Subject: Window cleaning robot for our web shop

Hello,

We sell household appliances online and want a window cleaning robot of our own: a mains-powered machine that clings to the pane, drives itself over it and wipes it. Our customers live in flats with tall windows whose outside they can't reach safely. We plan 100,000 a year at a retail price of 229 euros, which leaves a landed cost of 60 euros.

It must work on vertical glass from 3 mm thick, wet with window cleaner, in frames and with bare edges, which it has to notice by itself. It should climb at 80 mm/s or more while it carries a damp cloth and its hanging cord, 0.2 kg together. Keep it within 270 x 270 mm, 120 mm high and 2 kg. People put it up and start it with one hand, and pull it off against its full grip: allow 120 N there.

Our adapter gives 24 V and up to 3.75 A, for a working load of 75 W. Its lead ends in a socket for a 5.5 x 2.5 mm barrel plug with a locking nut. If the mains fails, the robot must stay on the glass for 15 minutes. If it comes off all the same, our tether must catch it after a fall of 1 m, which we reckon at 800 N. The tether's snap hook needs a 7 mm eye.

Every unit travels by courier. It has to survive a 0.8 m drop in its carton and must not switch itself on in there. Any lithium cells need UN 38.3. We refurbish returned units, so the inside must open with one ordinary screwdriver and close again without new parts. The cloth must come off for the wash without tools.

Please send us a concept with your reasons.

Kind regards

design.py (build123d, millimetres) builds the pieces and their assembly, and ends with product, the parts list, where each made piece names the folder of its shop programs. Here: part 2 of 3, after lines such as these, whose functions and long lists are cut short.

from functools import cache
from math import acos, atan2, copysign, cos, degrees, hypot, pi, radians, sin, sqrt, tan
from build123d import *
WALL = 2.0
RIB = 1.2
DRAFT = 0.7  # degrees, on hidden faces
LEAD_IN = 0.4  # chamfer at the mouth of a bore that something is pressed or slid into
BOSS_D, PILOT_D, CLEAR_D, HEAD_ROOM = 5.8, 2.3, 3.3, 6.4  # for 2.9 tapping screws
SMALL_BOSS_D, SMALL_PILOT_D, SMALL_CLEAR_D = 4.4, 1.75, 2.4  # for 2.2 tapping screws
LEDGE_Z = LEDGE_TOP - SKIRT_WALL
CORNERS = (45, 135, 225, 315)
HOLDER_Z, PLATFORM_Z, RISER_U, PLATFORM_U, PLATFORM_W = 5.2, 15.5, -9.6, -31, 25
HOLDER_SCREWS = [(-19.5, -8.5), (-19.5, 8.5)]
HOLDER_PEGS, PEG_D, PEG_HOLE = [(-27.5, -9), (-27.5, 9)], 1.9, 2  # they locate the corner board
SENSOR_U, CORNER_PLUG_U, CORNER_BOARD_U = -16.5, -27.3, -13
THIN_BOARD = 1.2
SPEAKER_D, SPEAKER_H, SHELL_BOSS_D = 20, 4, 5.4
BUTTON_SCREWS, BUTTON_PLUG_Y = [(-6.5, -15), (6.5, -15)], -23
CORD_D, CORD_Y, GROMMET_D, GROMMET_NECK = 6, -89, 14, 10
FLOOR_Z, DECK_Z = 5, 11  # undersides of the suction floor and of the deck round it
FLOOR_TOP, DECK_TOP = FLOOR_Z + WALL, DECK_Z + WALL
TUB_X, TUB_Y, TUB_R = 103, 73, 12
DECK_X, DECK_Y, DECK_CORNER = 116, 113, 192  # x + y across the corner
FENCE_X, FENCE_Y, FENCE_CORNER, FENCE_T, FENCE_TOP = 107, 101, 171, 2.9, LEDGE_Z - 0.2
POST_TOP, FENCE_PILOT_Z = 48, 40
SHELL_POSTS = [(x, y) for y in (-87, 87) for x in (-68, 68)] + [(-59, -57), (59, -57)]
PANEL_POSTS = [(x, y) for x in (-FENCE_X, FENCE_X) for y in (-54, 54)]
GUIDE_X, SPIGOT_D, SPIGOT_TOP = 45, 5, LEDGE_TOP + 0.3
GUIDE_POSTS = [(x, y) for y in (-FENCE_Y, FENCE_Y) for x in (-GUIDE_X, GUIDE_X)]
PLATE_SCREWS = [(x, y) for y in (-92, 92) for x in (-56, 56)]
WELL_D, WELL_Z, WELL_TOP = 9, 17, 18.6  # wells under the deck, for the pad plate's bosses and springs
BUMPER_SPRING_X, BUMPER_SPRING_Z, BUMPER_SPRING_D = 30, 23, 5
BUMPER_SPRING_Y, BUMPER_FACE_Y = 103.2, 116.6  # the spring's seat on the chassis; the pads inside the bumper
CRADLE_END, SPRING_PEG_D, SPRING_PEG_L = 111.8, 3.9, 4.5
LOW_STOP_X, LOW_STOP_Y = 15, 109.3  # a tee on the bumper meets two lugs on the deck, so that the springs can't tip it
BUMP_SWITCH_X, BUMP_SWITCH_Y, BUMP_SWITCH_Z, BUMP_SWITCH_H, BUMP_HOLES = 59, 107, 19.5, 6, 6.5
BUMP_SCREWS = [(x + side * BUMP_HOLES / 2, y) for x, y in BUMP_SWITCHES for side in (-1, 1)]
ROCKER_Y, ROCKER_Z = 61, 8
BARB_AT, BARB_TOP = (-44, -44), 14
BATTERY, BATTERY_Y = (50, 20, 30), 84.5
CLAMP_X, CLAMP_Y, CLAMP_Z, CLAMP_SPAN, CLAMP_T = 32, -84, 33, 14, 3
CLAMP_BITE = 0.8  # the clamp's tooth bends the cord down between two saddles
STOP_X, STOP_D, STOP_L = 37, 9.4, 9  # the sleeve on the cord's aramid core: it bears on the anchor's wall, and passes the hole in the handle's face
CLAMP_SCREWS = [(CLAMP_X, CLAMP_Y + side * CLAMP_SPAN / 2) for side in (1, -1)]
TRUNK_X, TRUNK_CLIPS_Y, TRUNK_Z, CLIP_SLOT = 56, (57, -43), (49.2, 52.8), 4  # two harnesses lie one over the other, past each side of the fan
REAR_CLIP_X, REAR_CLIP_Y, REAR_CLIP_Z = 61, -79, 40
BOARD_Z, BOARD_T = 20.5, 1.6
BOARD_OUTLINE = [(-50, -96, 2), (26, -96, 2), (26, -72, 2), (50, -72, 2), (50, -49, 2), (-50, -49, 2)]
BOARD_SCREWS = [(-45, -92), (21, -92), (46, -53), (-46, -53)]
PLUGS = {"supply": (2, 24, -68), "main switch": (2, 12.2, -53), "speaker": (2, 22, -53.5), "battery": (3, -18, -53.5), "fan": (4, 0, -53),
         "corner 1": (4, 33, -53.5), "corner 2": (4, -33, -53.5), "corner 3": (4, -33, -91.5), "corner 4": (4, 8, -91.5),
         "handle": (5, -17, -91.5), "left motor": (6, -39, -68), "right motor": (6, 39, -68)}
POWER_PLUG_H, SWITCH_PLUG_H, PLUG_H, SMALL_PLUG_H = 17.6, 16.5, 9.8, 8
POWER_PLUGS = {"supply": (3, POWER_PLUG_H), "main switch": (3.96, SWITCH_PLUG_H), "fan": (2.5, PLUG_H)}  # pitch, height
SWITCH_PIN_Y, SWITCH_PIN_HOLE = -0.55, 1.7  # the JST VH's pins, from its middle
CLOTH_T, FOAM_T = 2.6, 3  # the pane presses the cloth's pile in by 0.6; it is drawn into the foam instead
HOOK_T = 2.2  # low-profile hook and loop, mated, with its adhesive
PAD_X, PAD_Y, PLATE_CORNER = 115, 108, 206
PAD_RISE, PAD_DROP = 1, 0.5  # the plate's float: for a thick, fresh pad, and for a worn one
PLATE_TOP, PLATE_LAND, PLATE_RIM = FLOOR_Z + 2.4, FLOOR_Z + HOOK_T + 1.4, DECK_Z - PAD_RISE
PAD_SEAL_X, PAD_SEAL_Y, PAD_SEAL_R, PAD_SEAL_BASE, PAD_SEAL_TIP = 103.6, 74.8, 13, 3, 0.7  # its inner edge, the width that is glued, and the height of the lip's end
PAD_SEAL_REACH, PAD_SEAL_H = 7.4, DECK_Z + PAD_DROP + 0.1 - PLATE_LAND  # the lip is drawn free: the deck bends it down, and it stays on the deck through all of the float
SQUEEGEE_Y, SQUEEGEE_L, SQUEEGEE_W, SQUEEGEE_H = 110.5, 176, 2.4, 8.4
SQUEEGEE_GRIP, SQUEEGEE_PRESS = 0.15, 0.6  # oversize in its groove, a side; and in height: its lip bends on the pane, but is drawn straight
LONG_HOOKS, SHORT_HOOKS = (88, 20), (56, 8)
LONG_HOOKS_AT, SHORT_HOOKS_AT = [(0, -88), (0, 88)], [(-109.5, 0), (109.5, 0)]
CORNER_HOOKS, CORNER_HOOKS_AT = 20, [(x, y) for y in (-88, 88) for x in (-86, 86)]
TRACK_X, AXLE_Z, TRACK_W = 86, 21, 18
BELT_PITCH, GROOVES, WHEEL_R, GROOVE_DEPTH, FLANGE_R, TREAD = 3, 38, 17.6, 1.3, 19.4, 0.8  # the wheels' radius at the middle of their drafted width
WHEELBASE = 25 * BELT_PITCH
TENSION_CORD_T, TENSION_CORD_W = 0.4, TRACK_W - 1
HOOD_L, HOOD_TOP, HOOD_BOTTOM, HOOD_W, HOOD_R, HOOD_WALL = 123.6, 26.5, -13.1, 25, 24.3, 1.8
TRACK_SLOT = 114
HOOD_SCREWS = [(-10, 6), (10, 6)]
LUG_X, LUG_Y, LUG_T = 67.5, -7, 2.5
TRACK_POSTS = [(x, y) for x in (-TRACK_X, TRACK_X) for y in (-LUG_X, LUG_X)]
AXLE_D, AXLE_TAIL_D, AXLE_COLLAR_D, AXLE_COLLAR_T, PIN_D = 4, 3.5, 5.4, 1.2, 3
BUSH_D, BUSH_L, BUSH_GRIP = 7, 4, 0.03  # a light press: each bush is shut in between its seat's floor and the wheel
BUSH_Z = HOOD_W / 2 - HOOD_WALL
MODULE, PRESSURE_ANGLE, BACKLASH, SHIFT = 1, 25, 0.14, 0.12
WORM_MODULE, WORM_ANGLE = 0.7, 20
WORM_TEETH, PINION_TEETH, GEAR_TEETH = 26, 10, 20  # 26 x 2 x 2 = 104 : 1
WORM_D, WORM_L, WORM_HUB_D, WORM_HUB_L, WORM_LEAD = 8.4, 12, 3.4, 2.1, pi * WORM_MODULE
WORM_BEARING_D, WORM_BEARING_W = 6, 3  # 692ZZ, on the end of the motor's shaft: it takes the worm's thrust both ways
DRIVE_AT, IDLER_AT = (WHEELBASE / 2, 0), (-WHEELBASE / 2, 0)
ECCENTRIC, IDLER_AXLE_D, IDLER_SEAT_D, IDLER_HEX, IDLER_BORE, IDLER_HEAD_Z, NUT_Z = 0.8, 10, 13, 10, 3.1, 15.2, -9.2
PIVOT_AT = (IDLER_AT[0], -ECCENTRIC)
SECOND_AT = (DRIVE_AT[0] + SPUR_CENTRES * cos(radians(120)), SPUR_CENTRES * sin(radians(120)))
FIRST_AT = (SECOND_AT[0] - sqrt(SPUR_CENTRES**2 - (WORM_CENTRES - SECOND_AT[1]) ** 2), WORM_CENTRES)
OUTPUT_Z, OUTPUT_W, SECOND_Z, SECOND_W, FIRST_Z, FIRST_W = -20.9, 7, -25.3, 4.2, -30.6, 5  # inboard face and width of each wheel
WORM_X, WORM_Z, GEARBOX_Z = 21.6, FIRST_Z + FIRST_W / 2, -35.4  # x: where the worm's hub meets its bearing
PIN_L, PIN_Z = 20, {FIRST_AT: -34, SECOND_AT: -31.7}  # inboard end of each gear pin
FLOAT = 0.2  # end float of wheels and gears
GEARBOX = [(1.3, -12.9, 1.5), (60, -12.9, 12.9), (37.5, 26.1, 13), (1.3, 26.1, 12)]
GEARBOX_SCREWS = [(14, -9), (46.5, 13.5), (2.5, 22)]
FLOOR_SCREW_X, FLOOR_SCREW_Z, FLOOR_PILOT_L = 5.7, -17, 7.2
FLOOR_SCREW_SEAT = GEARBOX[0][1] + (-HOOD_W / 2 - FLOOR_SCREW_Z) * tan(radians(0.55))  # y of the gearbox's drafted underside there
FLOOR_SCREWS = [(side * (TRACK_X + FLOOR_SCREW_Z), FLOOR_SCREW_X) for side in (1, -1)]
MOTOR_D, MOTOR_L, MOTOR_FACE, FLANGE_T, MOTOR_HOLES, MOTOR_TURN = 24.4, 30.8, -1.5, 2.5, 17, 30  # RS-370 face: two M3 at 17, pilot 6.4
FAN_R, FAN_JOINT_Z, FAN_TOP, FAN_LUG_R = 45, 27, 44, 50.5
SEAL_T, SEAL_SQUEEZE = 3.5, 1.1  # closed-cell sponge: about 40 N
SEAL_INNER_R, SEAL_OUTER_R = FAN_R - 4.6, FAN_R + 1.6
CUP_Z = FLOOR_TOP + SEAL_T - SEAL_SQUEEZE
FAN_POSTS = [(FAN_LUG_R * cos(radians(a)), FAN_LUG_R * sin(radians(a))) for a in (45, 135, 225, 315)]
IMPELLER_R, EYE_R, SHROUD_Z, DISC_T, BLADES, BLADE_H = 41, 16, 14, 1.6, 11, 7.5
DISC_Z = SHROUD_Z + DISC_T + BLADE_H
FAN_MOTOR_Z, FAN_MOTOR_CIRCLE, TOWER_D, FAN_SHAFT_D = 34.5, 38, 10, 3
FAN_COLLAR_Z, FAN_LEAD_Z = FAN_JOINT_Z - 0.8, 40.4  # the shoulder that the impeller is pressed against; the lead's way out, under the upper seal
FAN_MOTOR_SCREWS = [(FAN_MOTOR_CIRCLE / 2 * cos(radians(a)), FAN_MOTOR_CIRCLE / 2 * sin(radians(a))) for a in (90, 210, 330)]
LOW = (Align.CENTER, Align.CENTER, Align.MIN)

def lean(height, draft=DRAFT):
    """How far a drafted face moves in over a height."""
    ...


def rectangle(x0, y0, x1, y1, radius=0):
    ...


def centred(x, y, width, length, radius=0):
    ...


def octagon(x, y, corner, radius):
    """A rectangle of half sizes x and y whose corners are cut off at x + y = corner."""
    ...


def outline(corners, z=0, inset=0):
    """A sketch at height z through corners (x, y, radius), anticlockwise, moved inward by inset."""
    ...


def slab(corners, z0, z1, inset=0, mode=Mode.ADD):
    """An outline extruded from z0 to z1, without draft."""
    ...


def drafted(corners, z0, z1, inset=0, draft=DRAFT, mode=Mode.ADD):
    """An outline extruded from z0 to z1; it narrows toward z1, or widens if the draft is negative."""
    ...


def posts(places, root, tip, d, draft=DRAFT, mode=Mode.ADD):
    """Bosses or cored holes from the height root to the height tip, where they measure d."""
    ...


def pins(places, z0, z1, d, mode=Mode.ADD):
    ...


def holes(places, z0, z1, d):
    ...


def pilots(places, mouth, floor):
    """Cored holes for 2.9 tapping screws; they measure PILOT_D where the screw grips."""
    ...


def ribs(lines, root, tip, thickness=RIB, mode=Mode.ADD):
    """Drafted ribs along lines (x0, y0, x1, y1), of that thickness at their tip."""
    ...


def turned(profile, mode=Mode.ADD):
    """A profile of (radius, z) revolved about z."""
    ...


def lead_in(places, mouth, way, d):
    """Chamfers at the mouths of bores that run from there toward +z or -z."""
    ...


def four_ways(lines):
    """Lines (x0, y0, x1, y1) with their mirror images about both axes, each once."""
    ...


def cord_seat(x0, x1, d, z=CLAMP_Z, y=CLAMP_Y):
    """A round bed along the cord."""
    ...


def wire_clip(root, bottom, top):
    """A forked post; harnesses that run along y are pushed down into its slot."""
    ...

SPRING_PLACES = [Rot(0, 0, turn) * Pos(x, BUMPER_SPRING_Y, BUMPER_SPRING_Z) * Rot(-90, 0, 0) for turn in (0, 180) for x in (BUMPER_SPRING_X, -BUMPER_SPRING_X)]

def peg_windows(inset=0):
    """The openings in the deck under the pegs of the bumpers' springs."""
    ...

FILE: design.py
def make_chassis():
    tub, fence = centred(0, 0, 2 * TUB_X, 2 * TUB_Y, TUB_R), octagon(FENCE_X, FENCE_Y, FENCE_CORNER, 5)
    pocket = centred(0, BATTERY_Y, BATTERY[0] + 0.6, BATTERY[1] + 0.6, 1)
    with BuildPart() as walls:  # they close the inside behind the bumpers, and carry their ledges
        drafted(fence, DECK_TOP, FENCE_TOP, -FENCE_T / 2)
        drafted(fence, DECK_TOP, FENCE_TOP, FENCE_T / 2, -DRAFT, Mode.SUBTRACT)
        slab(centred(0, 0, 2 * DECK_X, 2 * PANEL_POSTS[1][1]), DECK_TOP, FENCE_TOP, mode=Mode.SUBTRACT)
        notch = drafted(centred(FENCE_CORNER / sqrt(2), 0, 10, 12), FENCE_TOP, DECK_TOP + 16, draft=3, mode=Mode.PRIVATE)
        add([Rot(0, 0, angle) * notch for angle in CORNERS], mode=Mode.SUBTRACT)
        drafted(pocket, DECK_TOP, DECK_TOP + 12, -1.5)
        drafted(pocket, DECK_TOP, DECK_TOP + 12, 0, -DRAFT, Mode.SUBTRACT)
    with BuildPart() as anchor:  # a box between tub and fence; the cord's stop bears on its thick wall. To catch a fall it still needs a steel plate and a stronger root
        half, back = CLAMP_SPAN / 2, STOP_X + STOP_L + 0.2
        ribs([(CLAMP_X - 4, CLAMP_Y + y, back + 1.6, CLAMP_Y + y) for y in (-half, half)], DECK_TOP, CLAMP_Z, 2)
        for x, thickness in ((CLAMP_X - 3.1, 1.8), (STOP_X - 1.45, 2.8), (STOP_X + 5, 1.4), (back + 0.8, 1.6)):
            ribs([(x, CLAMP_Y - half, x, CLAMP_Y + half)], DECK_TOP, CLAMP_Z, thickness)
        ribs([(x, -FENCE_Y, x, CLAMP_Y - half) for x in (CLAMP_X, GUIDE_X)], DECK_TOP, CLAMP_Z - 3, 2)
        cord_seat(CLAMP_X - 5, back + 3, CORD_D)
        cord_seat(STOP_X + 1, back - 1, STOP_D + 0.1)
    with BuildPart() as spring_peg:
        turned([(0, -0.5), (SPRING_PEG_D / 2, -0.5), (SPRING_PEG_D / 2, SPRING_PEG_L - 1.2), (SPRING_PEG_D / 2 - 0.7, SPRING_PEG_L), (0, SPRING_PEG_L)])
    trunk_clip, rear_clip = wire_clip(FLOOR_TOP, TRUNK_Z[0] - 2, TRUNK_Z[1] + 2.4), wire_clip(DECK_TOP, REAR_CLIP_Z - 2, REAR_CLIP_Z + 5)
    with BuildPart() as chassis:
        slab(octagon(DECK_X, DECK_Y, DECK_CORNER, 3), DECK_Z, DECK_TOP)
        drafted(tub, DECK_Z, FLOOR_Z, draft=3)
        drafted(tub, DECK_TOP, FLOOR_TOP, WALL - 0.1, 3, Mode.SUBTRACT)
        add([walls.part, anchor.part])
        add([Pos(side * TRUNK_X, y) * trunk_clip for side in (1, -1) for y in TRUNK_CLIPS_Y])
        add([Location((side * REAR_CLIP_X, REAR_CLIP_Y), -90 * side) * rear_clip for side in (1, -1)])
        ribs(four_ways([(18, 44.5, 18, TUB_Y - 1), (36, 36, 36, TUB_Y - 1), (18, 63, 71, 63), (18, 53, 71, 53)]), FLOOR_TOP, DECK_TOP - 1)
        ribs(four_ways([(68, TUB_Y, 68, FENCE_Y), (68, 87, 84, 87), (53, TUB_Y, 53, FENCE_Y), (68, 78, 93, 78), (FENCE_X, 0, FENCE_X, 54)]), DECK_TOP, DECK_TOP + 4)
        # Each bumper spring is pushed on a peg, and lies in a cradle for over half of its free length
        ribs(four_ways([(BUMPER_SPRING_X + side, FENCE_Y, BUMPER_SPRING_X + side, CRADLE_END) for side in (-3.4, 3.4)]), DECK_TOP, BUMPER_SPRING_Z + 3)
        ribs(four_ways([(BUMPER_SPRING_X - 3.4, BUMPER_SPRING_Y - 1.05, BUMPER_SPRING_X + 3.4, BUMPER_SPRING_Y - 1.05)]), DECK_TOP, BUMPER_SPRING_Z + 3, 2)
        ribs(four_ways([(BUMPER_SPRING_X - 3.4, CRADLE_END - 1.6, BUMPER_SPRING_X + 3.4, CRADLE_END - 1.6)]), DECK_TOP, BUMPER_SPRING_Z - BUMPER_SPRING_D / 2 - 0.1, 2.4)
        add(peg_windows(), mode=Mode.SUBTRACT)
        add([place * spring_peg.part for place in SPRING_PLACES])
        ribs(four_ways([(LOW_STOP_X + side, LOW_STOP_Y + 0.05, LOW_STOP_X + side, LOW_STOP_Y + 2.6) for side in (-2.8, 2.8)]), DECK_TOP, DECK_TOP + 3, 2.4)
        turned([(FAN_R - 6.2, FLOOR_TOP), (FAN_R - 4.7, FLOOR_TOP), (FAN_R - 4.7, FLOOR_TOP + 1.8), (FAN_R - 6.2, FLOOR_TOP + 1.8)])  # seat of the fan's seal
        slab(centred(0, ROCKER_Y, 27, 21.6, 2), FLOOR_TOP, ROCKER_Z + WALL)
        posts(SHELL_POSTS[:4], DECK_TOP, POST_TOP + 1, HEAD_ROOM + 3.2)
        posts(SHELL_POSTS[4:], FLOOR_TOP, POST_TOP + 1, HEAD_ROOM + 3.2)
        posts(PANEL_POSTS, DECK_TOP, LEDGE_Z, BOSS_D)
        posts(GUIDE_POSTS, DECK_TOP, FENCE_TOP, BOSS_D + 0.6)
        pins(GUIDE_POSTS, FENCE_TOP, SPIGOT_TOP, SPIGOT_D)
        posts(PLATE_SCREWS, DECK_TOP, WELL_TOP, WELL_D + 3.2)
        posts(BOARD_SCREWS[:2], DECK_TOP, BOARD_Z, BOSS_D)
        posts(BOARD_SCREWS[2:], FLOOR_TOP, BOARD_Z, BOSS_D)
        posts(CLAMP_SCREWS, DECK_TOP, CLAMP_Z, BOSS_D + 0.4)
        posts(FAN_POSTS, FLOOR_TOP, FAN_JOINT_Z - WALL, BOSS_D)
        posts(TRACK_POSTS, FLOOR_TOP, AXLE_Z + LUG_Y, BOSS_D)
        ribs([(x, y, x, copysign(TUB_Y - 1, y)) for x, y in TRACK_POSTS], FLOOR_TOP, DECK_TOP - 0.5, 2.4)
        posts(FLOOR_SCREWS, FLOOR_TOP, AXLE_Z + FLOOR_SCREW_SEAT, BOSS_D)
        posts([BARB_AT], FLOOR_TOP, BARB_TOP, 3.4)
        posts(BUMP_SCREWS, DECK_TOP, BUMP_SWITCH_Z, SMALL_BOSS_D + 0.4)
        # Screw holes, and the cores that hollow the tall posts from below
        posts(SHELL_POSTS, FLOOR_Z, POST_TOP - WALL, HEAD_ROOM, mode=Mode.SUBTRACT)
        holes(SHELL_POSTS, POST_TOP, POST_TOP + 1, SHELL_BOSS_D + 0.3)
        lead_in(SHELL_POSTS, POST_TOP + 1, -1, SHELL_BOSS_D + 0.3)
        holes(SHELL_POSTS, POST_TOP - WALL, POST_TOP, CLEAR_D)
        posts(PANEL_POSTS + GUIDE_POSTS, DECK_Z, FENCE_PILOT_Z - 3, 2.8, mode=Mode.SUBTRACT)
        posts(CLAMP_SCREWS, DECK_Z, CLAMP_Z - 14, 2.8, mode=Mode.SUBTRACT)
        pilots(PANEL_POSTS, LEDGE_Z, FENCE_PILOT_Z)
        pilots(GUIDE_POSTS, SPIGOT_TOP, FENCE_PILOT_Z + 1)
        posts(PLATE_SCREWS, DECK_Z, WELL_Z, WELL_D, mode=Mode.SUBTRACT)
        holes(PLATE_SCREWS, WELL_Z, WELL_TOP, BOSS_D + 0.6)
        pilots(BOARD_SCREWS, BOARD_Z, DECK_Z + 1)
        posts(BUMP_SCREWS, BUMP_SWITCH_Z, DECK_Z + 1, SMALL_PILOT_D - 0.1, mode=Mode.SUBTRACT)
        pilots(CLAMP_SCREWS, CLAMP_Z, CLAMP_Z - 12)
        pilots(FAN_POSTS, FAN_JOINT_Z - WALL, FLOOR_TOP + 3)
        pilots(TRACK_POSTS, AXLE_Z + LUG_Y, FLOOR_TOP - 0.6)
        holes(FLOOR_SCREWS, FLOOR_Z, AXLE_Z + FLOOR_SCREW_SEAT, CLEAR_D)
        holes([BARB_AT], FLOOR_Z, BARB_TOP, 1.5)
        # Openings in the floor: tracks, main switch, intake grille
        for x in (-TRACK_X, TRACK_X):
            slab(centred(x, 0, 2 * BUSH_Z, TRACK_SLOT, 2), FLOOR_Z, FLOOR_TOP, mode=Mode.SUBTRACT)
        slab(centred(0, ROCKER_Y, 23, 17, 1), FLOOR_Z, ROCKER_Z, mode=Mode.SUBTRACT)
        slab(centred(0, ROCKER_Y, 19.3, 13), ROCKER_Z, ROCKER_Z + WALL, mode=Mode.SUBTRACT)  # KCD1 rocker's cut-out
        with BuildSketch(Plane.XY.offset(FLOOR_Z)):
            Circle(1.3)
            for ring in range(1, 6):
                with PolarLocations(4.5 * ring, 6 * ring):
                    Circle(1.3)
        extrude(amount=WALL, mode=Mode.SUBTRACT)
    return chassis.part


def make_cord_clamp():
    """Shuts the cord's stop in the anchor. Ahead of it, its tooth bends the cord down between two saddles."""
    stop, end = STOP_X - CLAMP_X, STOP_X - CLAMP_X + STOP_L + 1.8
    with BuildPart() as clamp:
        slab(rectangle(-4, -CLAMP_SPAN / 2 - 3.6, end, CLAMP_SPAN / 2 + 3.6, 3), 0, CLAMP_T)
        drafted(rectangle(-3.9, -4, stop, 4), CLAMP_T, CORD_D / 2 + CLAMP_T, draft=2)
        drafted(rectangle(stop - 1.8, -STOP_D / 2 - 2.2, end - 0.1, STOP_D / 2 + 2.2, 1), CLAMP_T, STOP_D / 2 + 1.8, draft=20)
        for x0, x1, d, z in ((-5, -1, CORD_D, 0), (-1, 1, CORD_D, -CLAMP_BITE), (1, end + 1, CORD_D, 0), (stop - 0.05, stop + STOP_L + 0.2, STOP_D + 0.1, 0)):
            cord_seat(x0, x1, d, z, 0)
        holes([(0, -CLAMP_SPAN / 2), (0, CLAMP_SPAN / 2)], 0, CLAMP_T, CLEAR_D)
    return clamp.part


# ======== Pad
def hook_places():
    return [centred(*at, *size, 2) for size, places in ((LONG_HOOKS, LONG_HOOKS_AT), (SHORT_HOOKS[::-1], SHORT_HOOKS_AT), ((CORNER_HOOKS,) * 2, CORNER_HOOKS_AT)) for at in places]


PAD_SEAL_EDGE = centred(0, 0, 2 * PAD_SEAL_X, 2 * PAD_SEAL_Y, PAD_SEAL_R)
PLATE_WINDOW = centred(0, 0, 2 * TUB_X + 0.8, 2 * TUB_Y + 0.8, TUB_R + 0.4)
PLATE_BOSS_TOP = WELL_TOP + PAD_DROP


def make_pad_plate():
    """Floats on four bosses: its rim stops under the deck, and the screws' heads stop on the wells."""
    rim = octagon(DECK_X, DECK_Y + 1, PLATE_CORNER, 3)
    with BuildPart() as plate:
        slab(rim, FLOOR_Z, PLATE_RIM)
        slab(rim, PLATE_TOP, PLATE_RIM, 1.7, Mode.SUBTRACT)
        slab(PAD_SEAL_EDGE, PLATE_TOP, PLATE_LAND, -PAD_SEAL_BASE - 0.4)
        for recess in hook_places():
            slab(recess, PLATE_TOP, PLATE_LAND, -1.9)
        with BuildSketch(Plane.XY.offset(PLATE_TOP)):
            with Locations((0, -SQUEEGEE_Y - 0.1), (0, SQUEEGEE_Y + 0.1)):
                Rectangle(SQUEEGEE_L + 4, SQUEEGEE_W + 3.4)
            with Locations(*[(x, y) for x in (-86, -44, -15, 15, 44, 86) for y in (-97, 97)]):
                Rectangle(RIB, 24)
            with Locations((0, -85), (0, 85)):
                Rectangle(2 * DECK_X - 3, RIB)
        extrude(amount=PLATE_RIM - PLATE_TOP)
        drafted(rim, FLOOR_Z, PLATE_RIM, mode=Mode.INTERSECT)
        drafted(PLATE_WINDOW, FLOOR_Z, PLATE_RIM, draft=-DRAFT, mode=Mode.SUBTRACT)
        for recess in hook_places():
            slab(recess, FLOOR_Z, FLOOR_Z + HOOK_T, -0.3, Mode.SUBTRACT)
        for y in (-SQUEEGEE_Y, SQUEEGEE_Y):
            drafted(centred(0, y, SQUEEGEE_L, SQUEEGEE_W), FLOOR_Z, SQUEEGEE_H, mode=Mode.SUBTRACT)
        posts(PLATE_SCREWS, PLATE_TOP, PLATE_BOSS_TOP - LEAD_IN, BOSS_D)
        posts(PLATE_SCREWS, PLATE_BOSS_TOP - LEAD_IN, PLATE_BOSS_TOP, BOSS_D - 2 * lean(LEAD_IN, 40), 40)
        pilots(PLATE_SCREWS, PLATE_BOSS_TOP, PLATE_TOP - 0.4)
        posts(SHELL_POSTS[:4], PLATE_RIM, FLOOR_Z, HEAD_ROOM + 1.2, mode=Mode.SUBTRACT)  # the shell's screws are reached with only the pad off
    return plate.part


def along_pad_seal(section):
    """A section of (distance outward, height), swept round the seal's inner edge."""
    with BuildPart() as ring:
        with BuildSketch(Plane.XZ):
            with BuildLine():
                Polyline(*[(PAD_SEAL_X + out, z) for out, z in section], close=True)
            make_face()
        sweep(path=outline(PAD_SEAL_EDGE).wire())
    return ring.part


def make_pad_seal():
    """Closes the gap between plate and deck. Its lip points outward, so the room's air presses it on the deck."""
    with BuildPart() as seal:
        add(along_pad_seal([(0, 0), (PAD_SEAL_BASE, 0), (PAD_SEAL_REACH, PAD_SEAL_H - PAD_SEAL_TIP), (PAD_SEAL_REACH - 0.5, PAD_SEAL_H), (PAD_SEAL_BASE - 0.1, 1), (0, 1)]))
    return seal.part


PAD_OUTLINE, PAD_OPENING = octagon(PAD_X, PAD_Y, PLATE_CORNER - 1, 6), centred(0, 0, 2 * TUB_X + 1.6, 2 * TUB_Y + 1.6, TUB_R + 0.8)


def pad_layer(thickness):
    with BuildPart() as layer:
        slab(PAD_OUTLINE, 0, thickness)
        slab(PAD_OPENING, 0, thickness, mode=Mode.SUBTRACT)
    return layer.part


def make_pad_cloth():
    return pad_layer(CLOTH_T)


def make_pad_foam():
    """The airtight layer; it lies wholly on the pad plate."""
    return pad_layer(FOAM_T)


SQUEEGEE_SIDE = [(0.3, 0), (0.5, FLOOR_Z - 1), (SQUEEGEE_W / 2 + SQUEEGEE_GRIP, FLOOR_Z), (SQUEEGEE_W / 2 + SQUEEGEE_GRIP, SQUEEGEE_H + SQUEEGEE_PRESS)]
SQUEEGEE_SECTION = SQUEEGEE_SIDE + [(-y, z) for y, z in SQUEEGEE_SIDE[::-1]]


def make_squeegee():
    with BuildPart() as blade:
        with BuildSketch(Plane.YZ):
            Polygon(*SQUEEGEE_SECTION, align=None)
        extrude(amount=SQUEEGEE_L / 2, both=True)
    return blade.part


def make_hook_strip(length, width):
    with BuildPart() as strip:
        slab(centred(0, 0, length, width, 2), 0, HOOK_T)
    return strip.part


# ======== Track unit
def hood_outline(inset=0, bottom=HOOD_BOTTOM):
    x, top, radius = HOOD_L / 2 - inset, HOOD_TOP - inset, HOOD_R - inset
    return [(-x, bottom, 0), (x, bottom, 0), (x, top, radius), (-x, top, radius)]


def hood_half(way):
    """Half a hood, from the seam toward +z or -z, with the drive axle's bush seat and half of each mounting lug."""
    with BuildPart() as half:
        drafted(hood_outline(), 0, way * HOOD_W / 2)
        drafted(hood_outline(HOOD_WALL, HOOD_BOTTOM - 5), 0, way * BUSH_Z, mode=Mode.SUBTRACT)
        for end in (1, -1):
            drafted(centred(end * (LUG_X - 0.8), LUG_Y + LUG_T / 2, 11.4, LUG_T), 0, way * 5, draft=0.55)
        with Locations(*[(x, LUG_Y + LUG_T / 2, 0) for x in (-LUG_X, LUG_X)]):
            Cylinder(CLEAR_D / 2, LUG_T + 1, rotation=(90, 0, 0), mode=Mode.SUBTRACT)
        posts([DRIVE_AT], way * BUSH_Z, way * (BUSH_Z - BUSH_L + 0.2), BUSH_D + 4)
        holes([DRIVE_AT], way * BUSH_Z, 0, BUSH_D - BUSH_GRIP)
        lead_in([DRIVE_AT], way * (BUSH_Z - BUSH_L + 0.2), way, BUSH_D - BUSH_GRIP)
    return half.part


@cache
def make_track_cover():
    """Outer half of the right hood; the idler's eccentric turns in its sleeve."""
    with BuildPart() as cover:
        add(hood_half(1))
        posts([PIVOT_AT], BUSH_Z, HUB_HALF + 1, IDLER_SEAT_D + 3.4)
        posts([PIVOT_AT], HOOD_W / 2, HUB_HALF + 1, IDLER_SEAT_D + 0.06, 0.55, Mode.SUBTRACT)
        lead_in([PIVOT_AT], HOOD_W / 2, -1, IDLER_SEAT_D + 0.1)
        posts(HOOD_SCREWS, BUSH_Z, 0, HEAD_ROOM + 3)
        holes(HOOD_SCREWS, 0, 1, BOSS_D + 0.2)
        lead_in(HOOD_SCREWS, 0, 1, BOSS_D + 0.2)
        holes(HOOD_SCREWS, 1, 3, CLEAR_D)
        posts(HOOD_SCREWS, HOOD_W / 2, 3, HEAD_ROOM, mode=Mode.SUBTRACT)
    return cover.part


def make_left_track_cover():
    with BuildPart() as cover:
        add(mirror(make_track_cover(), Plane.YZ, mode=Mode.PRIVATE))
    return cover.part


@cache
def make_right_track_frame():
    """Inner half of the hood, with the gearbox on its back."""
    back = -HOOD_W / 2
    with BuildPart() as frame:
        add(hood_half(-1))
        posts(HOOD_SCREWS, -BUSH_Z, 1, BOSS_D)
        pilots(HOOD_SCREWS, 1, -BUSH_Z + 0.3)
        posts([PIVOT_AT], -BUSH_Z, -HUB_HALF - FLOAT, IDLER_AXLE_D + 3)
        holes([PIVOT_AT], back, 0, IDLER_BORE)
        with BuildSketch(Plane.XY.offset(NUT_Z)):  # holds an ISO 4032 M3 nut
            with Locations(PIVOT_AT):
                RegularPolygon(5.55 / 2, 6, major_radius=False)
        extrude(amount=back - NUT_Z, taper=-1, mode=Mode.SUBTRACT)
        drafted(GEARBOX, back, GEARBOX_Z, draft=0.55)
        drafted(GEARBOX, back, GEARBOX_Z, HOOD_WALL - 0.2, -0.55, Mode.SUBTRACT)
        ribs([(WORM_X + 0.2, 0, WORM_X + WORM_BEARING_W - 0.2, 0)], back, WORM_Z + WORM_BEARING_D / 2 + 0.02, 3)  # shuts the worm's bearing in its pocket
        posts(GEARBOX_SCREWS, back, GEARBOX_Z, BOSS_D)
        pilots(GEARBOX_SCREWS, GEARBOX_Z, GEARBOX_Z + 10)
        posts(GEARBOX_SCREWS, -BUSH_Z + 1, GEARBOX_Z + 10 + WALL, 2.8, mode=Mode.SUBTRACT)
        posts([FIRST_AT], back, SECOND_Z + SECOND_W + 0.5 + FLOAT, PIN_D + 3)
        posts([SECOND_AT], back, OUTPUT_Z + OUTPUT_W + 2 * FLOAT, PIN_D + 3)
        for at, z in PIN_Z.items():
            holes([at], z, z + PIN_L + 0.1, PIN_D + 0.05)
        lead_in([FIRST_AT], SECOND_Z + SECOND_W + 0.5 + FLOAT, 1, PIN_D + 0.05)
        holes([DRIVE_AT], back, -BUSH_Z, AXLE_D + 0.8)
        notch = [(-10.8, GEARBOX_Z - 1, 0), (10.8, GEARBOX_Z - 1, 0), (10.3, WORM_Z + 10.5, 5.8), (-10.3, WORM_Z + 10.5, 5.8)]
        extrude(Plane.YZ * outline(notch), amount=4.5, dir=(1, 0, 0), mode=Mode.SUBTRACT)  # lets the worm and the motor's screws in
        # The floor screw's boss stands in the gearbox's corner, and is cored out from the hood's side
        pilot_end = FLOOR_SCREW_SEAT + FLOOR_PILOT_L
        drafted(rectangle(2.4, FLOOR_SCREW_SEAT + 0.8, FLOOR_SCREW_X + BOSS_D / 2, pilot_end + 1.5), back, FLOOR_SCREW_Z - BOSS_D / 2)
        drafted(rectangle(FLOOR_SCREW_X - 1.6, FLOOR_SCREW_SEAT + HOOD_WALL, FLOOR_SCREW_X + 1.2, pilot_end - 0.2, 0.8), -BUSH_Z, FLOOR_SCREW_Z + BOSS_D / 2, mode=Mode.SUBTRACT)
        with Locations(Plane.ZX):
            pilots([(FLOOR_SCREW_Z, FLOOR_SCREW_X)], FLOOR_SCREW_SEAT - 0.1, pilot_end)
    return frame.part


def make_left_track_frame():
    with BuildPart() as frame:
        add(mirror(make_right_track_frame(), Plane.YZ, mode=Mode.PRIVATE))
    return frame.part


FLANGE_BACK = Plane((MOTOR_FACE + FLANGE_T + 0.1, 0, WORM_Z), x_dir=(0, 1, 0), z_dir=(1, 0, lean(1, 0.55)))
MOTOR_SCREWS = [(way * MOTOR_HOLES / 2 * cos(radians(MOTOR_TURN)), way * MOTOR_HOLES / 2 * sin(radians(MOTOR_TURN))) for way in (1, -1)]  # y, z from the motor's axis


def open_seat(x0, x1, d):
    """A bed along the worm's axis that is open toward the hood."""
    with BuildSketch(Plane.YZ.offset(x0)) as seat:
        with BuildLine():
            ThreePointArc((-d / 2, WORM_Z), (0, WORM_Z - d / 2), (d / 2, WORM_Z))
            Polyline((d / 2, WORM_Z), (d / 2 + lean(16, 1), WORM_Z + 16), (-d / 2 - lean(16, 1), WORM_Z + 16), (-d / 2, WORM_Z))
        make_face()
    return extrude(seat.sketch, amount=x1 - x0, dir=(1, 0, 0), mode=Mode.SUBTRACT)


@cache
def make_right_gear_cover():
    """Closes the gearbox. Motor, worm and bearing are laid into its flange and its ribbed pillar as one."""
    outside, bearing_end = GEARBOX_Z - HOOD_WALL, WORM_X + WORM_BEARING_W
    with BuildPart() as flange:  # about the motor's axis, from its face; the collar is a cradle
        turned([(3.25, 0), (MOTOR_D / 2 + 0.1, 0), (MOTOR_D / 2 + 0.17, -5), (MOTOR_D / 2 + 1.55, -5), (MOTOR_D / 2 + 1.7, FLANGE_T + 1), (3.25, FLANGE_T + 1)])
        drafted(rectangle(-20, 0, 20, 20), -5, 0, mode=Mode.SUBTRACT)
        holes(MOTOR_SCREWS, 0, FLANGE_T + 1, CLEAR_D)
    with BuildPart() as cover:
        add(Plane((MOTOR_FACE, 0, WORM_Z), x_dir=(0, 1, 0), z_dir=(1, 0, 0)) * flange.part)
        split(bisect_by=FLANGE_BACK, keep=Keep.BOTTOM)
        split(bisect_by=Plane.XY.offset(outside), keep=Keep.TOP)
        open_seat(MOTOR_FACE - 1, MOTOR_FACE + FLANGE_T + 1, 6.6)
        slab(rectangle(0, -10, 3, 10), outside, GEARBOX_Z)
        slab(GEARBOX, outside, GEARBOX_Z, 0.2)
        slab(rectangle(12, 20, 32, TRUNK_Z[1] + 1.5 - AXLE_Z, 3), outside, GEARBOX_Z)  # keeps the harnesses from the fan
        pins(GEARBOX_SCREWS, outside, GEARBOX_Z, BOSS_D + 0.8)
        holes(GEARBOX_SCREWS, outside, GEARBOX_Z, CLEAR_D)
        drafted(rectangle(WORM_X - 1.7, -4.8, bearing_end + 1.9, 4.8, 1.5), GEARBOX_Z, SECOND_Z - 0.5)
        ribs([(0, y, WORM_X - 1, y) for y in (-2.6, 2.6)], GEARBOX_Z, WORM_Z - 5, 1.4)
        ribs([(bearing_end + 1, y, 43, y) for y in (-2.6, 2.6)], GEARBOX_Z, SECOND_Z - 1.5)
        open_seat(WORM_X - 0.03, bearing_end + 0.03, WORM_BEARING_D + 0.02)
        open_seat(WORM_X - 2, bearing_end + 1, WORM_BEARING_D - 1.6)  # only the outer ring bears
        posts([FIRST_AT], GEARBOX_Z, FIRST_Z - FLOAT, PIN_D + 3)
        posts([SECOND_AT], GEARBOX_Z, SECOND_Z - FLOAT, PIN_D + 3)
        for (at, z), top in zip(PIN_Z.items(), (FIRST_Z, SECOND_Z)):
            holes([at], z - 0.1, z + PIN_L, PIN_D + 0.05)
            lead_in([at], top - FLOAT, -1, PIN_D + 0.05)
        posts([SECOND_AT], outside, PIN_Z[SECOND_AT] - 1.6, PIN_D, mode=Mode.SUBTRACT)
        drafted(rectangle(WORM_X, -2.6, bearing_end, 2.6, 0.8), outside, WORM_Z - WORM_BEARING_D / 2 - WALL, mode=Mode.SUBTRACT)
    return cover.part


def make_left_gear_cover():
    with BuildPart() as cover:
        add(mirror(make_right_gear_cover(), Plane.YZ, mode=Mode.PRIVATE))
    return cover.part


def teeth_sketch(teeth, shift, module=MODULE, angle=PRESSURE_ANGLE):
    """Involute teeth with fully rounded roots, one of them on the x axis."""
    pressure, pitch_r = radians(angle), module * teeth / 2
    base, root, tip = pitch_r * cos(pressure), pitch_r + module * (shift - 1.25), pitch_r + module * (shift + 1)
    half_tooth = (module * (pi / 2 + 2 * shift * tan(pressure)) - BACKLASH / 2) / 2 / pitch_r
    foot = base if base - root < module / 2 else root + 0.45 * module

    def point(radius, tooth, side):
        roll = acos(min(base / radius, 1))
        turn = 2 * pi * tooth / teeth + side * (half_tooth + tan(pressure) - pressure - tan(roll) + roll)
        return radius * cos(turn), radius * sin(turn)

    with BuildSketch() as wheel:
        with BuildLine():
            for k in range(teeth):
                ThreePointArc(point(foot, k - 1, 1), point(root, k - 0.5, 0), point(foot, k, -1))
                for side in (-1, 1):
                    if foot < base:
                        Line(point(foot, k, side), point(base, k, side))
                    ThreePointArc(*[point(radius, k, side) for radius in (base, (base + tip) / 2, tip)])
                Line(point(tip, k, -1), point(tip, k, 1))
        make_face()
    return wheel.sketch


def spur(teeth, shift, z0, z1):
    return extrude(Pos(0, 0, z0) * teeth_sketch(teeth, shift), amount=z1 - z0, dir=(0, 0, 1))


def pin_bore(length):
    holes([(0, 0)], 0, length, PIN_D + 0.2)
    lead_in([(0, 0)], length, -1, PIN_D + 0.2)


def make_worm_wheel():
    """Its teeth are helical, right hand, at the worm's lead angle."""
    teeth, length = teeth_sketch(WORM_TEETH, 0, WORM_MODULE, WORM_ANGLE), SECOND_Z + SECOND_W + 0.5 - FIRST_Z
    twist = degrees(FIRST_W / (WORM_D * WORM_TEETH))  # from the middle to each face
    with BuildPart() as gear:
        loft([Rot(0, 0, -twist) * teeth, Location((0, 0, FIRST_W), twist) * teeth], ruled=True)
        spur(PINION_TEETH, SHIFT, FIRST_W, length)
        turned([(3.2, 0), (6.6, 0), (6.5, FIRST_W / 2), (3.3, FIRST_W / 2)], Mode.SUBTRACT)
        pin_bore(length)
    return gear.part


def make_second_gear():
    length = OUTPUT_Z + OUTPUT_W + FLOAT - SECOND_Z
    with BuildPart() as gear:
        spur(GEAR_TEETH, -SHIFT, 0, SECOND_W)
        spur(PINION_TEETH, SHIFT, SECOND_W, length)
        turned([(3.2, 0), (6.4, 0), (6.3, SECOND_W / 2 - 0.3), (3.3, SECOND_W / 2 - 0.3)], Mode.SUBTRACT)
        pin_bore(length)
    return gear.part


def make_output_gear():
    """The chamfer of its bore leads the axle's knurl in, and stops on the axle's shoulder."""
    with BuildPart() as gear:
        spur(GEAR_TEETH, -SHIFT, 0, OUTPUT_W)
        turned([(3.9, 0), (6.2, 0), (6.1, OUTPUT_W - 2.4), (4, OUTPUT_W - 2.4)], Mode.SUBTRACT)
        turned([(0, 0), (AXLE_TAIL_D / 2 - 0.04, 0), (AXLE_TAIL_D / 2 - 0.04, OUTPUT_W - 0.58), (AXLE_D / 2, OUTPUT_W), (0, OUTPUT_W)], Mode.SUBTRACT)
    return gear.part


WORM_TIP_D, WORM_ROOT_D, WORM_GAP, WORM_BORE = WORM_D + 2 * WORM_MODULE, WORM_D - 2.5 * WORM_MODULE, 0.5, 2  # with the wheel's thinned teeth, the gap at the root leaves 0.1 of backlash
WORM_START = (WORM_X - FIRST_AT[0]) % WORM_LEAD  # a gap lies under the wheel's axis


def make_worm():
    """One start, right hand, lead angle 4.8 degrees: it only just locks itself. It goes on the shaft by its chamfered end; its hub meets the bearing's inner ring."""
    depth = (WORM_TIP_D - WORM_ROOT_D) / 2 + 0.1
    mouth = WORM_GAP / 2 + depth * tan(radians(WORM_ANGLE))
    with BuildPart() as turn:
        with BuildLine() as path:
            Helix(WORM_LEAD, WORM_LEAD, WORM_D / 2)
        with BuildSketch(Plane.XZ):
            Polygon((WORM_ROOT_D / 2, -WORM_GAP / 2), (WORM_ROOT_D / 2 + depth, -mouth), (WORM_ROOT_D / 2 + depth, mouth), (WORM_ROOT_D / 2, WORM_GAP / 2), align=None)
        sweep(path=path.line, is_frenet=True)
    with BuildPart() as worm:
        pins([(0, 0)], WORM_HUB_L, WORM_HUB_L + WORM_L, WORM_TIP_D)
        for k in range(-1, 7):
            add(Pos(0, 0, WORM_START + k * WORM_LEAD) * turn.part, mode=Mode.SUBTRACT)
        pins([(0, 0)], 0, WORM_HUB_L, WORM_HUB_D)
        holes([(0, 0)], 0, WORM_HUB_L + WORM_L, WORM_BORE)
        posts([(0, 0)], WORM_HUB_L + WORM_L, WORM_HUB_L + WORM_L - LEAD_IN, WORM_BORE, 45, Mode.SUBTRACT)
    return worm.part


AXLE_END, HUB_HALF = BUSH_Z - 0.7, BUSH_Z - BUSH_L - FLOAT
AXLE_TAIL = [(0, OUTPUT_Z), (AXLE_TAIL_D / 2 - 0.3, OUTPUT_Z), (AXLE_TAIL_D / 2, OUTPUT_Z + 0.4), (AXLE_TAIL_D / 2, OUTPUT_Z + OUTPUT_W - 0.5), (AXLE_D / 2, OUTPUT_Z + OUTPUT_W)]
AXLE_PROFILE = AXLE_TAIL + [(AXLE_D / 2, HUB_HALF - AXLE_COLLAR_T), (AXLE_COLLAR_D / 2, HUB_HALF - AXLE_COLLAR_T), (AXLE_COLLAR_D / 2, HUB_HALF), (AXLE_D / 2, HUB_HALF),
                            (AXLE_D / 2, AXLE_END - 0.4), (AXLE_D / 2 - 0.3, AXLE_END), (0, AXLE_END)]


def make_drive_axle():
    """Knurled under the wheel, which stops on its collar, and under the output gear."""
    with BuildPart() as axle:
        turned(AXLE_PROFILE)
    return axle.part


IDLER_END, IDLER_SEAT_TOP = HUB_HALF + FLOAT, HOOD_W / 2 + FLOAT


def make_idler_axle():
    """Oil-filled eccentric, about its clamp screw: the idler's journal, the seat that turns in the cover, and a hexagon for a 10 mm spanner."""
    with BuildPart() as axle:
        pins([(0, ECCENTRIC)], LEAD_IN - IDLER_END, IDLER_END, IDLER_AXLE_D)
        posts([(0, ECCENTRIC)], LEAD_IN - IDLER_END, -IDLER_END, IDLER_AXLE_D - 0.3 - 2 * LEAD_IN, 45)
        pins([(0, 0)], IDLER_END, IDLER_SEAT_TOP, IDLER_SEAT_D)
        with BuildSketch(Plane.XY.offset(IDLER_SEAT_TOP)):
            RegularPolygon(IDLER_HEX / 2, 6, major_radius=False)
        extrude(amount=IDLER_HEAD_Z - IDLER_SEAT_TOP)
        holes([(0, 0)], -IDLER_END, IDLER_HEAD_Z, IDLER_BORE)
    return axle.part


def toothed_wheel(hub):
    """Rim, flange, web and hub of drive wheel and idler; their flanges stand on opposite sides of the belt."""
    edge, rim = TRACK_W / 2 + 0.1, WHEEL_R - GROOVE_DEPTH - 1.9
    groove = [(WHEEL_R - GROOVE_DEPTH, -0.5, 0), (WHEEL_R + 1, -1.15, 0), (WHEEL_R + 1, 1.15, 0), (WHEEL_R - GROOVE_DEPTH, 0.5, 0)]
    with BuildPart() as wheel:
        posts([(0, 0)], -edge, edge, 2 * (WHEEL_R - lean(edge, 0.55)), 0.55)
        cutter = drafted(groove, -edge, edge, draft=-0.55, mode=Mode.PRIVATE)
        add([Rot(0, 0, 90 + 360 * k / GROOVES) * cutter for k in range(GROOVES)], mode=Mode.SUBTRACT)
        turned([(WHEEL_R + 1, edge - 1.8), (WHEEL_R + 1, edge), (WHEEL_R - 0.6, edge)], Mode.SUBTRACT)  # leads the belt on
        pins([(0, 0)], -edge - 1, -edge, 2 * FLANGE_R)
        for way in (1, -1):
            turned([(0, way * (edge + 1)), (rim + 0.1, way * (edge + 1)), (rim, way), (hub + 0.1, way), (hub, way * HUB_HALF), (0, way * HUB_HALF)], Mode.SUBTRACT)
    return wheel.part


def make_track_wheel():
    with BuildPart() as wheel:
        add(toothed_wheel(AXLE_D / 2 + 2.2))
        holes([(0, 0)], -HUB_HALF, HUB_HALF, AXLE_D - 0.08)
        holes([(0, 0)], HUB_HALF - AXLE_COLLAR_T, HUB_HALF, AXLE_COLLAR_D + 0.3)
        lead_in([(0, 0)], HUB_HALF - AXLE_COLLAR_T, -1, AXLE_D - 0.08)
    return wheel.part


def make_idler_wheel():
    with BuildPart() as wheel:
        add(toothed_wheel(IDLER_AXLE_D / 2 + 2))
        for way in (1, -1):
            posts([(0, 0)], way * HUB_HALF, 0, IDLER_AXLE_D + 0.12, 0.55, Mode.SUBTRACT)
            lead_in([(0, 0)], way * HUB_HALF, -way, IDLER_AXLE_D + 0.12)
    return wheel.part


def belt_places(on=0):
    """One frame at each tooth of the belt, or a share of a pitch further on, on the line between or round the axles; y points outward."""
    straight = round(WHEELBASE / BELT_PITCH)
    upper = [Pos(DRIVE_AT[0] - (k + on) * BELT_PITCH, 0) for k in range(straight)] + [Location(IDLER_AT, 360 * (k + on) / GROOVES) for k in range(GROOVES // 2)]
    return upper + [Rot(0, 0, 180) * place for place in upper]


def make_tension_cord():
    """Polyester cord on the belt's pitch line, in open turns that the rubber flows through; drawn as a closed sleeve."""
    pitch_r = GROOVES * BELT_PITCH / (2 * pi)
    with BuildPart() as sleeve:
        with BuildSketch(Plane.XY.offset(-TRACK_W / 2)):
            SlotCenterToCenter(WHEELBASE, 2 * pitch_r + TENSION_CORD_T)
            SlotCenterToCenter(WHEELBASE, 2 * pitch_r - TENSION_CORD_T, mode=Mode.SUBTRACT)
        extrude(amount=TENSION_CORD_W)
    return sleeve.part

def make_track():
    """Between its teeth are the marks of the mandrel's noses, on which the cord lies taut. It is cured round, and drawn as it runs."""
    cord, nose = make_tension_cord(), GROOVES * BELT_PITCH / (2 * pi) - TENSION_CORD_T / 2 + 0.05
    tooth = WHEEL_R - GROOVE_DEPTH + 0.2
    with BuildPart() as track:
        with BuildSketch():
            SlotCenterToCenter(WHEELBASE, 2 * AXLE_Z)
            SlotCenterToCenter(WHEELBASE, 2 * WHEEL_R, mode=Mode.SUBTRACT)
            with Locations(*belt_places()):
                Polygon((-0.45, tooth), (0.45, tooth), (0.83, WHEEL_R + 0.1), (-0.83, WHEEL_R + 0.1), align=None)
            with Locations(*belt_places(0.5)):
                Polygon((-0.2, WHEEL_R - 0.1), (0.2, WHEEL_R - 0.1), (0.2, nose), (-0.2, nose), align=None, mode=Mode.SUBTRACT)
            with Locations(*belt_places()[1::2]):
                Polygon((-0.5, AXLE_Z - TREAD), (0.5, AXLE_Z - TREAD), (0.8, AXLE_Z + 0.2), (-0.8, AXLE_Z + 0.2), align=None, mode=Mode.SUBTRACT)
        extrude(amount=TRACK_W / 2, both=True)
        add(cord, mode=Mode.SUBTRACT)
    return track.part


GASKET_T, GASKET_OPENING = 1.5, centred(0, 0, TRACK_SLOT, 2 * BUSH_Z, 2)
GASKET_OUTLINE = centred(0, 0, HOOD_L + 3.4, 2 * BUSH_Z + 6.2, 2)


def make_track_gasket():
    with BuildPart() as gasket:
        slab(GASKET_OUTLINE, 0, GASKET_T)
        slab(GASKET_OPENING, 0, GASKET_T, mode=Mode.SUBTRACT)
    return gasket.part


# ======== Fan
def fan_lugs(z0, z1):
    with BuildSketch(Plane.XY.offset(z0)) as lugs:
        with PolarLocations(FAN_LUG_R - 1.4, 4, 45):
            RectangleRounded(10.4, 8, 2)
        with Locations(*FAN_POSTS):
            Circle(CLEAR_D / 2, mode=Mode.SUBTRACT)
    return extrude(lugs.sketch, amount=z1 - z0, dir=(0, 0, 1))


def make_fan_cup():
    """The impeller's housing; its bell mouth reaches into the impeller's eye."""
    floor, lip = CUP_Z + WALL, EYE_R - 0.7
    with BuildPart() as cup:
        turned([(lip + 0.4, CUP_Z), (FAN_R - 0.8, CUP_Z), (FAN_R - 0.3, CUP_Z + 0.5), (FAN_R, FAN_JOINT_Z), (FAN_R - WALL, FAN_JOINT_Z), (FAN_R - WALL - 0.3, floor + 1),
                (FAN_R - WALL - 1.3, floor), (lip, floor), (lip - 0.1, floor + 2.8), (lip - 1.5, floor + 2.8), (lip - 1.6, floor), (lip - 1, CUP_Z + 0.7)])
        fan_lugs(FAN_JOINT_Z - WALL, FAN_JOINT_Z)
    return cup.part


def make_fan_carrier():
    """Carries the motor; the air rises between its spokes."""
    deck, ring = FAN_JOINT_Z + WALL, 28.6
    with BuildPart() as carrier:
        turned([(FAN_R - WALL, FAN_JOINT_Z), (FAN_R, FAN_JOINT_Z), (FAN_R - 0.25, FAN_TOP), (FAN_R - WALL + 0.2, FAN_TOP)])
        turned([(TOWER_D / 2 + 0.1, FAN_JOINT_Z), (ring, FAN_JOINT_Z), (ring - 0.15, FAN_TOP - 5), (ring - 1.6, FAN_TOP - 5), (ring - 1.75, deck), (TOWER_D / 2 + 0.1, deck)])
        spoke = ribs([(ring - 1, 0, FAN_R - 1, 0)], FAN_JOINT_Z, FAN_TOP - 6, mode=Mode.PRIVATE)
        foot = slab(rectangle(FAN_R - 6, -0.6, FAN_R - WALL - 0.15, 0.6), FAN_JOINT_Z - 1.5, FAN_JOINT_Z, mode=Mode.PRIVATE)  # centres it in the cup
        add([Rot(0, 0, 15 + 30 * k) * shape for k in range(12) for shape in (spoke, foot)])
        fan_lugs(FAN_JOINT_Z, deck)
        posts(FAN_MOTOR_SCREWS, deck, FAN_MOTOR_Z, BOSS_D)
        pilots(FAN_MOTOR_SCREWS, FAN_MOTOR_Z, FAN_JOINT_Z)
        drafted(centred(0, -FAN_R, 8.8, 8), FAN_LEAD_Z - 0.8, FAN_TOP, draft=-3, mode=Mode.SUBTRACT)  # the motor's lead leaves here, and the upper seal shuts it in
    return carrier.part


def make_fan_seal():
    """The lower ring seals the cup on the floor; the upper one cushions the carrier under the shell."""
    with BuildPart() as seal:
        pins([(0, 0)], 0, SEAL_T, 2 * SEAL_OUTER_R)
        holes([(0, 0)], 0, SEAL_T, 2 * SEAL_INNER_R)
    return seal.part


IMPELLER_HUB_L, IMPELLER_BORE = 5.6, FAN_SHAFT_D - 0.03  # reamed, and pressed on the shaft's knurl
IMPELLER_NOSE = FAN_COLLAR_Z - DISC_Z


def blade_sketch(thickness):
    """A blade that leans back against the turning."""
    with BuildSketch() as blade:
        with BuildLine(mode=Mode.PRIVATE) as camber:
            ThreePointArc(*[(radius * cos(radians(angle)), radius * sin(radians(angle))) for radius, angle in ((EYE_R + 1.6, 0), (28.5, -33), (IMPELLER_R - 1.4, -54))])
        SlotArc(camber.edge(), thickness)
    return blade.sketch


def make_impeller():
    """Disc, hub and blades; z points from the disc toward the shroud."""
    with BuildPart() as impeller:
        turned([(0, -IMPELLER_NOSE), (3, -IMPELLER_NOSE), (3.2, -DISC_T), (IMPELLER_R, -DISC_T), (IMPELLER_R, 0), (5.5, 0), (3.8, 1.7), (3.4, IMPELLER_HUB_L - 0.6), (2.6, IMPELLER_HUB_L), (0, IMPELLER_HUB_L)])
        blade = extrude(blade_sketch(1.4), amount=BLADE_H + 0.4, dir=(0, 0, 1), taper=DRAFT, mode=Mode.PRIVATE)
        add([Rot(0, 0, 360 * k / BLADES) * blade for k in range(BLADES)])
        holes([(0, 0)], -IMPELLER_NOSE, IMPELLER_HUB_L, IMPELLER_BORE)
        lead_in([(0, 0)], -IMPELLER_NOSE, 1, IMPELLER_BORE)
    return impeller.part


def make_impeller_shroud():
    """Welded on the blades' tips, which its grooves locate."""
    with BuildPart() as shroud:
        turned([(EYE_R + 0.4, 0), (IMPELLER_R, 0), (IMPELLER_R, DISC_T), (EYE_R + 1.4, DISC_T), (EYE_R + 1.3, DISC_T + 1.8), (EYE_R, DISC_T + 1.8), (EYE_R, 0.4)])
        groove = extrude(blade_sketch(1.3), amount=0.4, dir=(0, 0, 1), mode=Mode.PRIVATE)
        add([Rot(0, 0, 360 * k / BLADES) * groove for k in range(BLADES)], mode=Mode.SUBTRACT)
    return shroud.part


# ======== Bare boards
BUTTON_BOARD = rectangle(-11, BUTTON_PLUG_Y - 4, 11, 11.5, 2)
CORNER_BOARD = rectangle(PLATFORM_U, -PLATFORM_W / 2, CORNER_BOARD_U, PLATFORM_W / 2, 1.5)


def bare_board(corners, thickness, screws, hole):
    with BuildPart() as board:
        slab(corners, 0, thickness)
        holes(screws, 0, thickness, hole)
    return board.part


def make_main_board():
    (_, x, y), (pitch, _) = PLUGS["main switch"], POWER_PLUGS["main switch"]
    with BuildPart() as board:
        add(bare_board(BOARD_OUTLINE, BOARD_T, BOARD_SCREWS, CLEAR_D))
        holes([(x + side * pitch / 2, y + SWITCH_PIN_Y) for side in (1, -1)], 0, BOARD_T, SWITCH_PIN_HOLE)
    return board.part


def make_button_board():
    return bare_board(BUTTON_BOARD, THIN_BOARD, BUTTON_SCREWS, SMALL_CLEAR_D)


def make_corner_board():
    with BuildPart() as board:
        add(bare_board(CORNER_BOARD, THIN_BOARD, HOLDER_SCREWS, CLEAR_D))
        holes(HOLDER_PEGS, 0, THIN_BOARD, PEG_HOLE)
    return board.part


# ======== Bought parts
def make_tapping_screw(d, length, washer=0):
    head, high = 1.9 * d, 0.83 * d
    under = [(washer / 2, 0), (washer / 2, 0.8), (head / 2, 0.8)] if washer else [(head / 2, 0)]
    with BuildPart() as screw:
        turned([(0, -length), (0.1 * d, -length), (d / 2, 0.8 * d - length), (d / 2, 0), *under, (head / 2, 0.55 * high), (0.33 * head, high), (0, high)])
        cross_recess(d, high)
    return screw.part


def cross_recess(d, top):
    with Locations((0, 0, top)):
        for turn in (0, 90):
            Box(d, 0.22 * d, d, rotation=(0, 0, turn), mode=Mode.SUBTRACT)


def make_machine_screw(length):
    """ISO 7045 M3."""
    with BuildPart() as screw:
        turned([(0, -length), (1.15, -length), (1.5, 0.4 - length), (1.5, 0), (2.8, 0), (2.8, 1.1), (1.6, 2.4), (0, 2.4)])
        cross_recess(3, 2.4)
    return screw.part


def make_idler_nut():
    """ISO 4032 M3."""
    with BuildPart() as nut:
        with BuildSketch():
            RegularPolygon(5.5 / 2, 6, major_radius=False)
            Circle(1.5, mode=Mode.SUBTRACT)
        extrude(amount=2.4)
    return nut.part


def make_dowel(d, length):
    with BuildPart() as pin:
        Cylinder(d / 2, length, align=LOW)
        chamfer(pin.edges().filter_by(GeomType.CIRCLE), d / 10)
    return pin.part


def make_bush():
    with BuildPart() as bush:
        Cylinder(BUSH_D / 2, BUSH_L, align=LOW)
        Hole(AXLE_D / 2 + 0.02)
        chamfer(bush.edges().filter_by(GeomType.CIRCLE), 0.3)
    return bush.part


def make_track_motor():
    """RS-370 can; the shaft points along +z from its face."""
    with BuildPart() as motor:
        turned([(1.05, 2), (3.2, 2), (3.2, 0), (MOTOR_D / 2 - 0.8, 0), (MOTOR_D / 2, -0.8), (MOTOR_D / 2, -MOTOR_L), (3.2, -MOTOR_L), (3.2, -MOTOR_L - 1), (1.05, -MOTOR_L - 1)])
        holes([(-MOTOR_HOLES / 2, 0), (MOTOR_HOLES / 2, 0)], -4, 0, 3)
        with Locations((0, 0, -MOTOR_L + 6)):
            with PolarLocations(MOTOR_D / 2, 2):
                Box(2, 7, 2.5, mode=Mode.SUBTRACT)  # cooling slots
    return motor.part


def make_motor_encoder():
    """Round board on the motor's tail, with two Hall sensors and the lead's socket."""
    back = -MOTOR_L - 2.2
    with BuildPart() as encoder:
        pins([(0, 0)], back, back + THIN_BOARD, MOTOR_D - 1)
        holes([(0, 0)], back, back + THIN_BOARD, 3)
        with Locations((0, 0, back - 1.5)):
            with PolarLocations(9, 2, 135, 180):
                Box(1.5, 4, 3)
        slab(centred(9.6, 0, 3.4, 10.5), back - 5, back)
    return encoder.part


def make_motor_rotor():
    """Shaft, knurled under the worm, with the encoder's magnet disc. The bearing is pressed on flush with its end, and pushes the worm to its place."""
    seat = WORM_X - MOTOR_FACE
    with BuildPart() as rotor:
        add(Pos(0, 0, -MOTOR_L - 6.5) * make_dowel(WORM_BORE, MOTOR_L + 6.5 + seat + WORM_BEARING_W))
        pins([(0, 0)], seat - WORM_HUB_L - WORM_L + 1, seat - WORM_HUB_L - 1, WORM_BORE + 0.03)
        pins([(0, 0)], -MOTOR_L - 6, -MOTOR_L - 2.8, 14)
    return rotor.part


def bearing_ring(inner, outer):
    with BuildPart() as ring:
        Cylinder(outer / 2, WORM_BEARING_W, align=LOW)
        Hole(inner / 2)
    return ring.part


def make_worm_bearing():
    return bearing_ring(3.7, WORM_BEARING_D)


def make_worm_bearing_ring():
    return bearing_ring(WORM_BORE - 0.005, 3.66)


def make_fan_stator():
    """Base plate, bearing tower and nine wound poles; z = 0 lies on the carrier's bosses."""
    with BuildPart() as stator:
        pins([(0, 0)], 4.5, 16, 25)
        with Locations((0, 0, 10)):
            with PolarLocations(11, 9):
                Box(5, 1.2, 13, mode=Mode.SUBTRACT)
        pins([(0, 0)], 0, 1, 48)
        pins([(0, 0)], FAN_JOINT_Z - FAN_MOTOR_Z, 16, TOWER_D)
        holes([(0, 0)], FAN_JOINT_Z - FAN_MOTOR_Z, 16, 5.6)
        for z in FAN_BEARINGS:
            holes([(0, 0)], z, z + 3, 7)
        holes(FAN_MOTOR_SCREWS, 0, 1, CLEAR_D)
    return stator.part


FAN_BEARINGS = (FAN_JOINT_Z - FAN_MOTOR_Z, 13)


def make_fan_driver():
    with BuildPart() as driver:
        pins([(0, 0)], 1, 1 + THIN_BOARD, 48)
        holes([(0, 0)], 1, 3, TOWER_D + 0.2)
        holes(FAN_MOTOR_SCREWS, 1, 3, CLEAR_D)
        with Locations((0, 0, 1 + THIN_BOARD)):
            with PolarLocations(19, 2, 30, 240):
                Box(5, 8, 1.5, align=LOW)
            with Locations((0, -20.5)):
                Box(10, 6, 5, align=LOW)  # the lead's socket, which faces away from the rotor
    return driver.part


def make_fan_rotor():
    end, collar = DISC_Z - IMPELLER_HUB_L - FAN_MOTOR_Z, FAN_COLLAR_Z - FAN_MOTOR_Z
    with BuildPart() as rotor:
        turned([(0, end), (FAN_SHAFT_D / 2 - 0.3, end), (FAN_SHAFT_D / 2, end + 0.3), (FAN_SHAFT_D / 2, collar), (2.4, collar), (2.4, collar + 0.7), (FAN_SHAFT_D / 2, collar + 0.7),
                (FAN_SHAFT_D / 2, 16), (2.1, 16), (2.1, 17.3), (12.8, 17.3), (12.8, 3.8), (15.8, 3.8), (15.8, 17.5), (14.8, 18.5), (3.5, 18.5), (3.5, 19.7), (0, 19.7)])
    return rotor.part


def make_fan_bearing():
    with BuildPart() as bearing:
        turned([(FAN_SHAFT_D / 2 + 0.01, 0), (3.5, 0), (3.5, 3), (FAN_SHAFT_D / 2 + 0.01, 3)])
    return bearing.part


def make_plug(ways, pitch=2.5):
    """A JST header with its keyed plug in it: XH at 2.5 pitch, PH at 2."""
    length, width, high = ((ways + 0.96) * pitch, 5.75, PLUG_H) if pitch == 2.5 else ((ways + 0.95) * pitch, 4.5, SMALL_PLUG_H)
    with BuildPart() as plug:
        Box(length, width, high - 2.4, align=LOW)
        Box(length - 1.6, width - 1.6, high, align=LOW)
        with Locations((0, 0, high)):
            with GridLocations(pitch, 0, ways, 1):
                Box(0.7 * pitch, 0.7 * pitch, 1, mode=Mode.SUBTRACT)
    return plug.part


def make_power_plug():
    """Micro-Fit 3.0 header with its latched two-way plug in it."""
    with BuildPart() as plug:
        Box(9.65, 4.4, 9.9, align=LOW)
        Box(6.85, 3.9, POWER_PLUG_H, align=LOW)
        slab(centred(0, -2.6, 3.4, 1.6), 6, 15)
    return plug.part


def make_switch_plug():
    """JST VH header with its latched two-way plug in it; the latch lies toward -y, where a finger reaches it."""
    with BuildPart() as plug:
        slab(centred(0, 0.85, 7.86, 6.8), 0, SWITCH_PLUG_H)
        slab(centred(0, -3.4, 5.46, 1.7), 0, 9.4)
        slab(centred(0, -4.4, 4, 3.7), 6, SWITCH_PLUG_H)
    return plug.part


def make_fan_plug():
    """JST XA header with its latched four-way plug in it."""
    with BuildPart() as plug:
        Box(12.5, 6.4, PLUG_H - 2.2, align=LOW)
        Box(10.9, 4.8, PLUG_H, align=LOW)
    return plug.part


def make_button_plug():
    """JST SH side-entry header with its plug, which points to -y."""
    with BuildPart() as plug:
        Box(7, 4.3, 2.9, align=LOW)
        slab(centred(0, -2.8, 6, 2), 0.3, 2.7)
    return plug.part
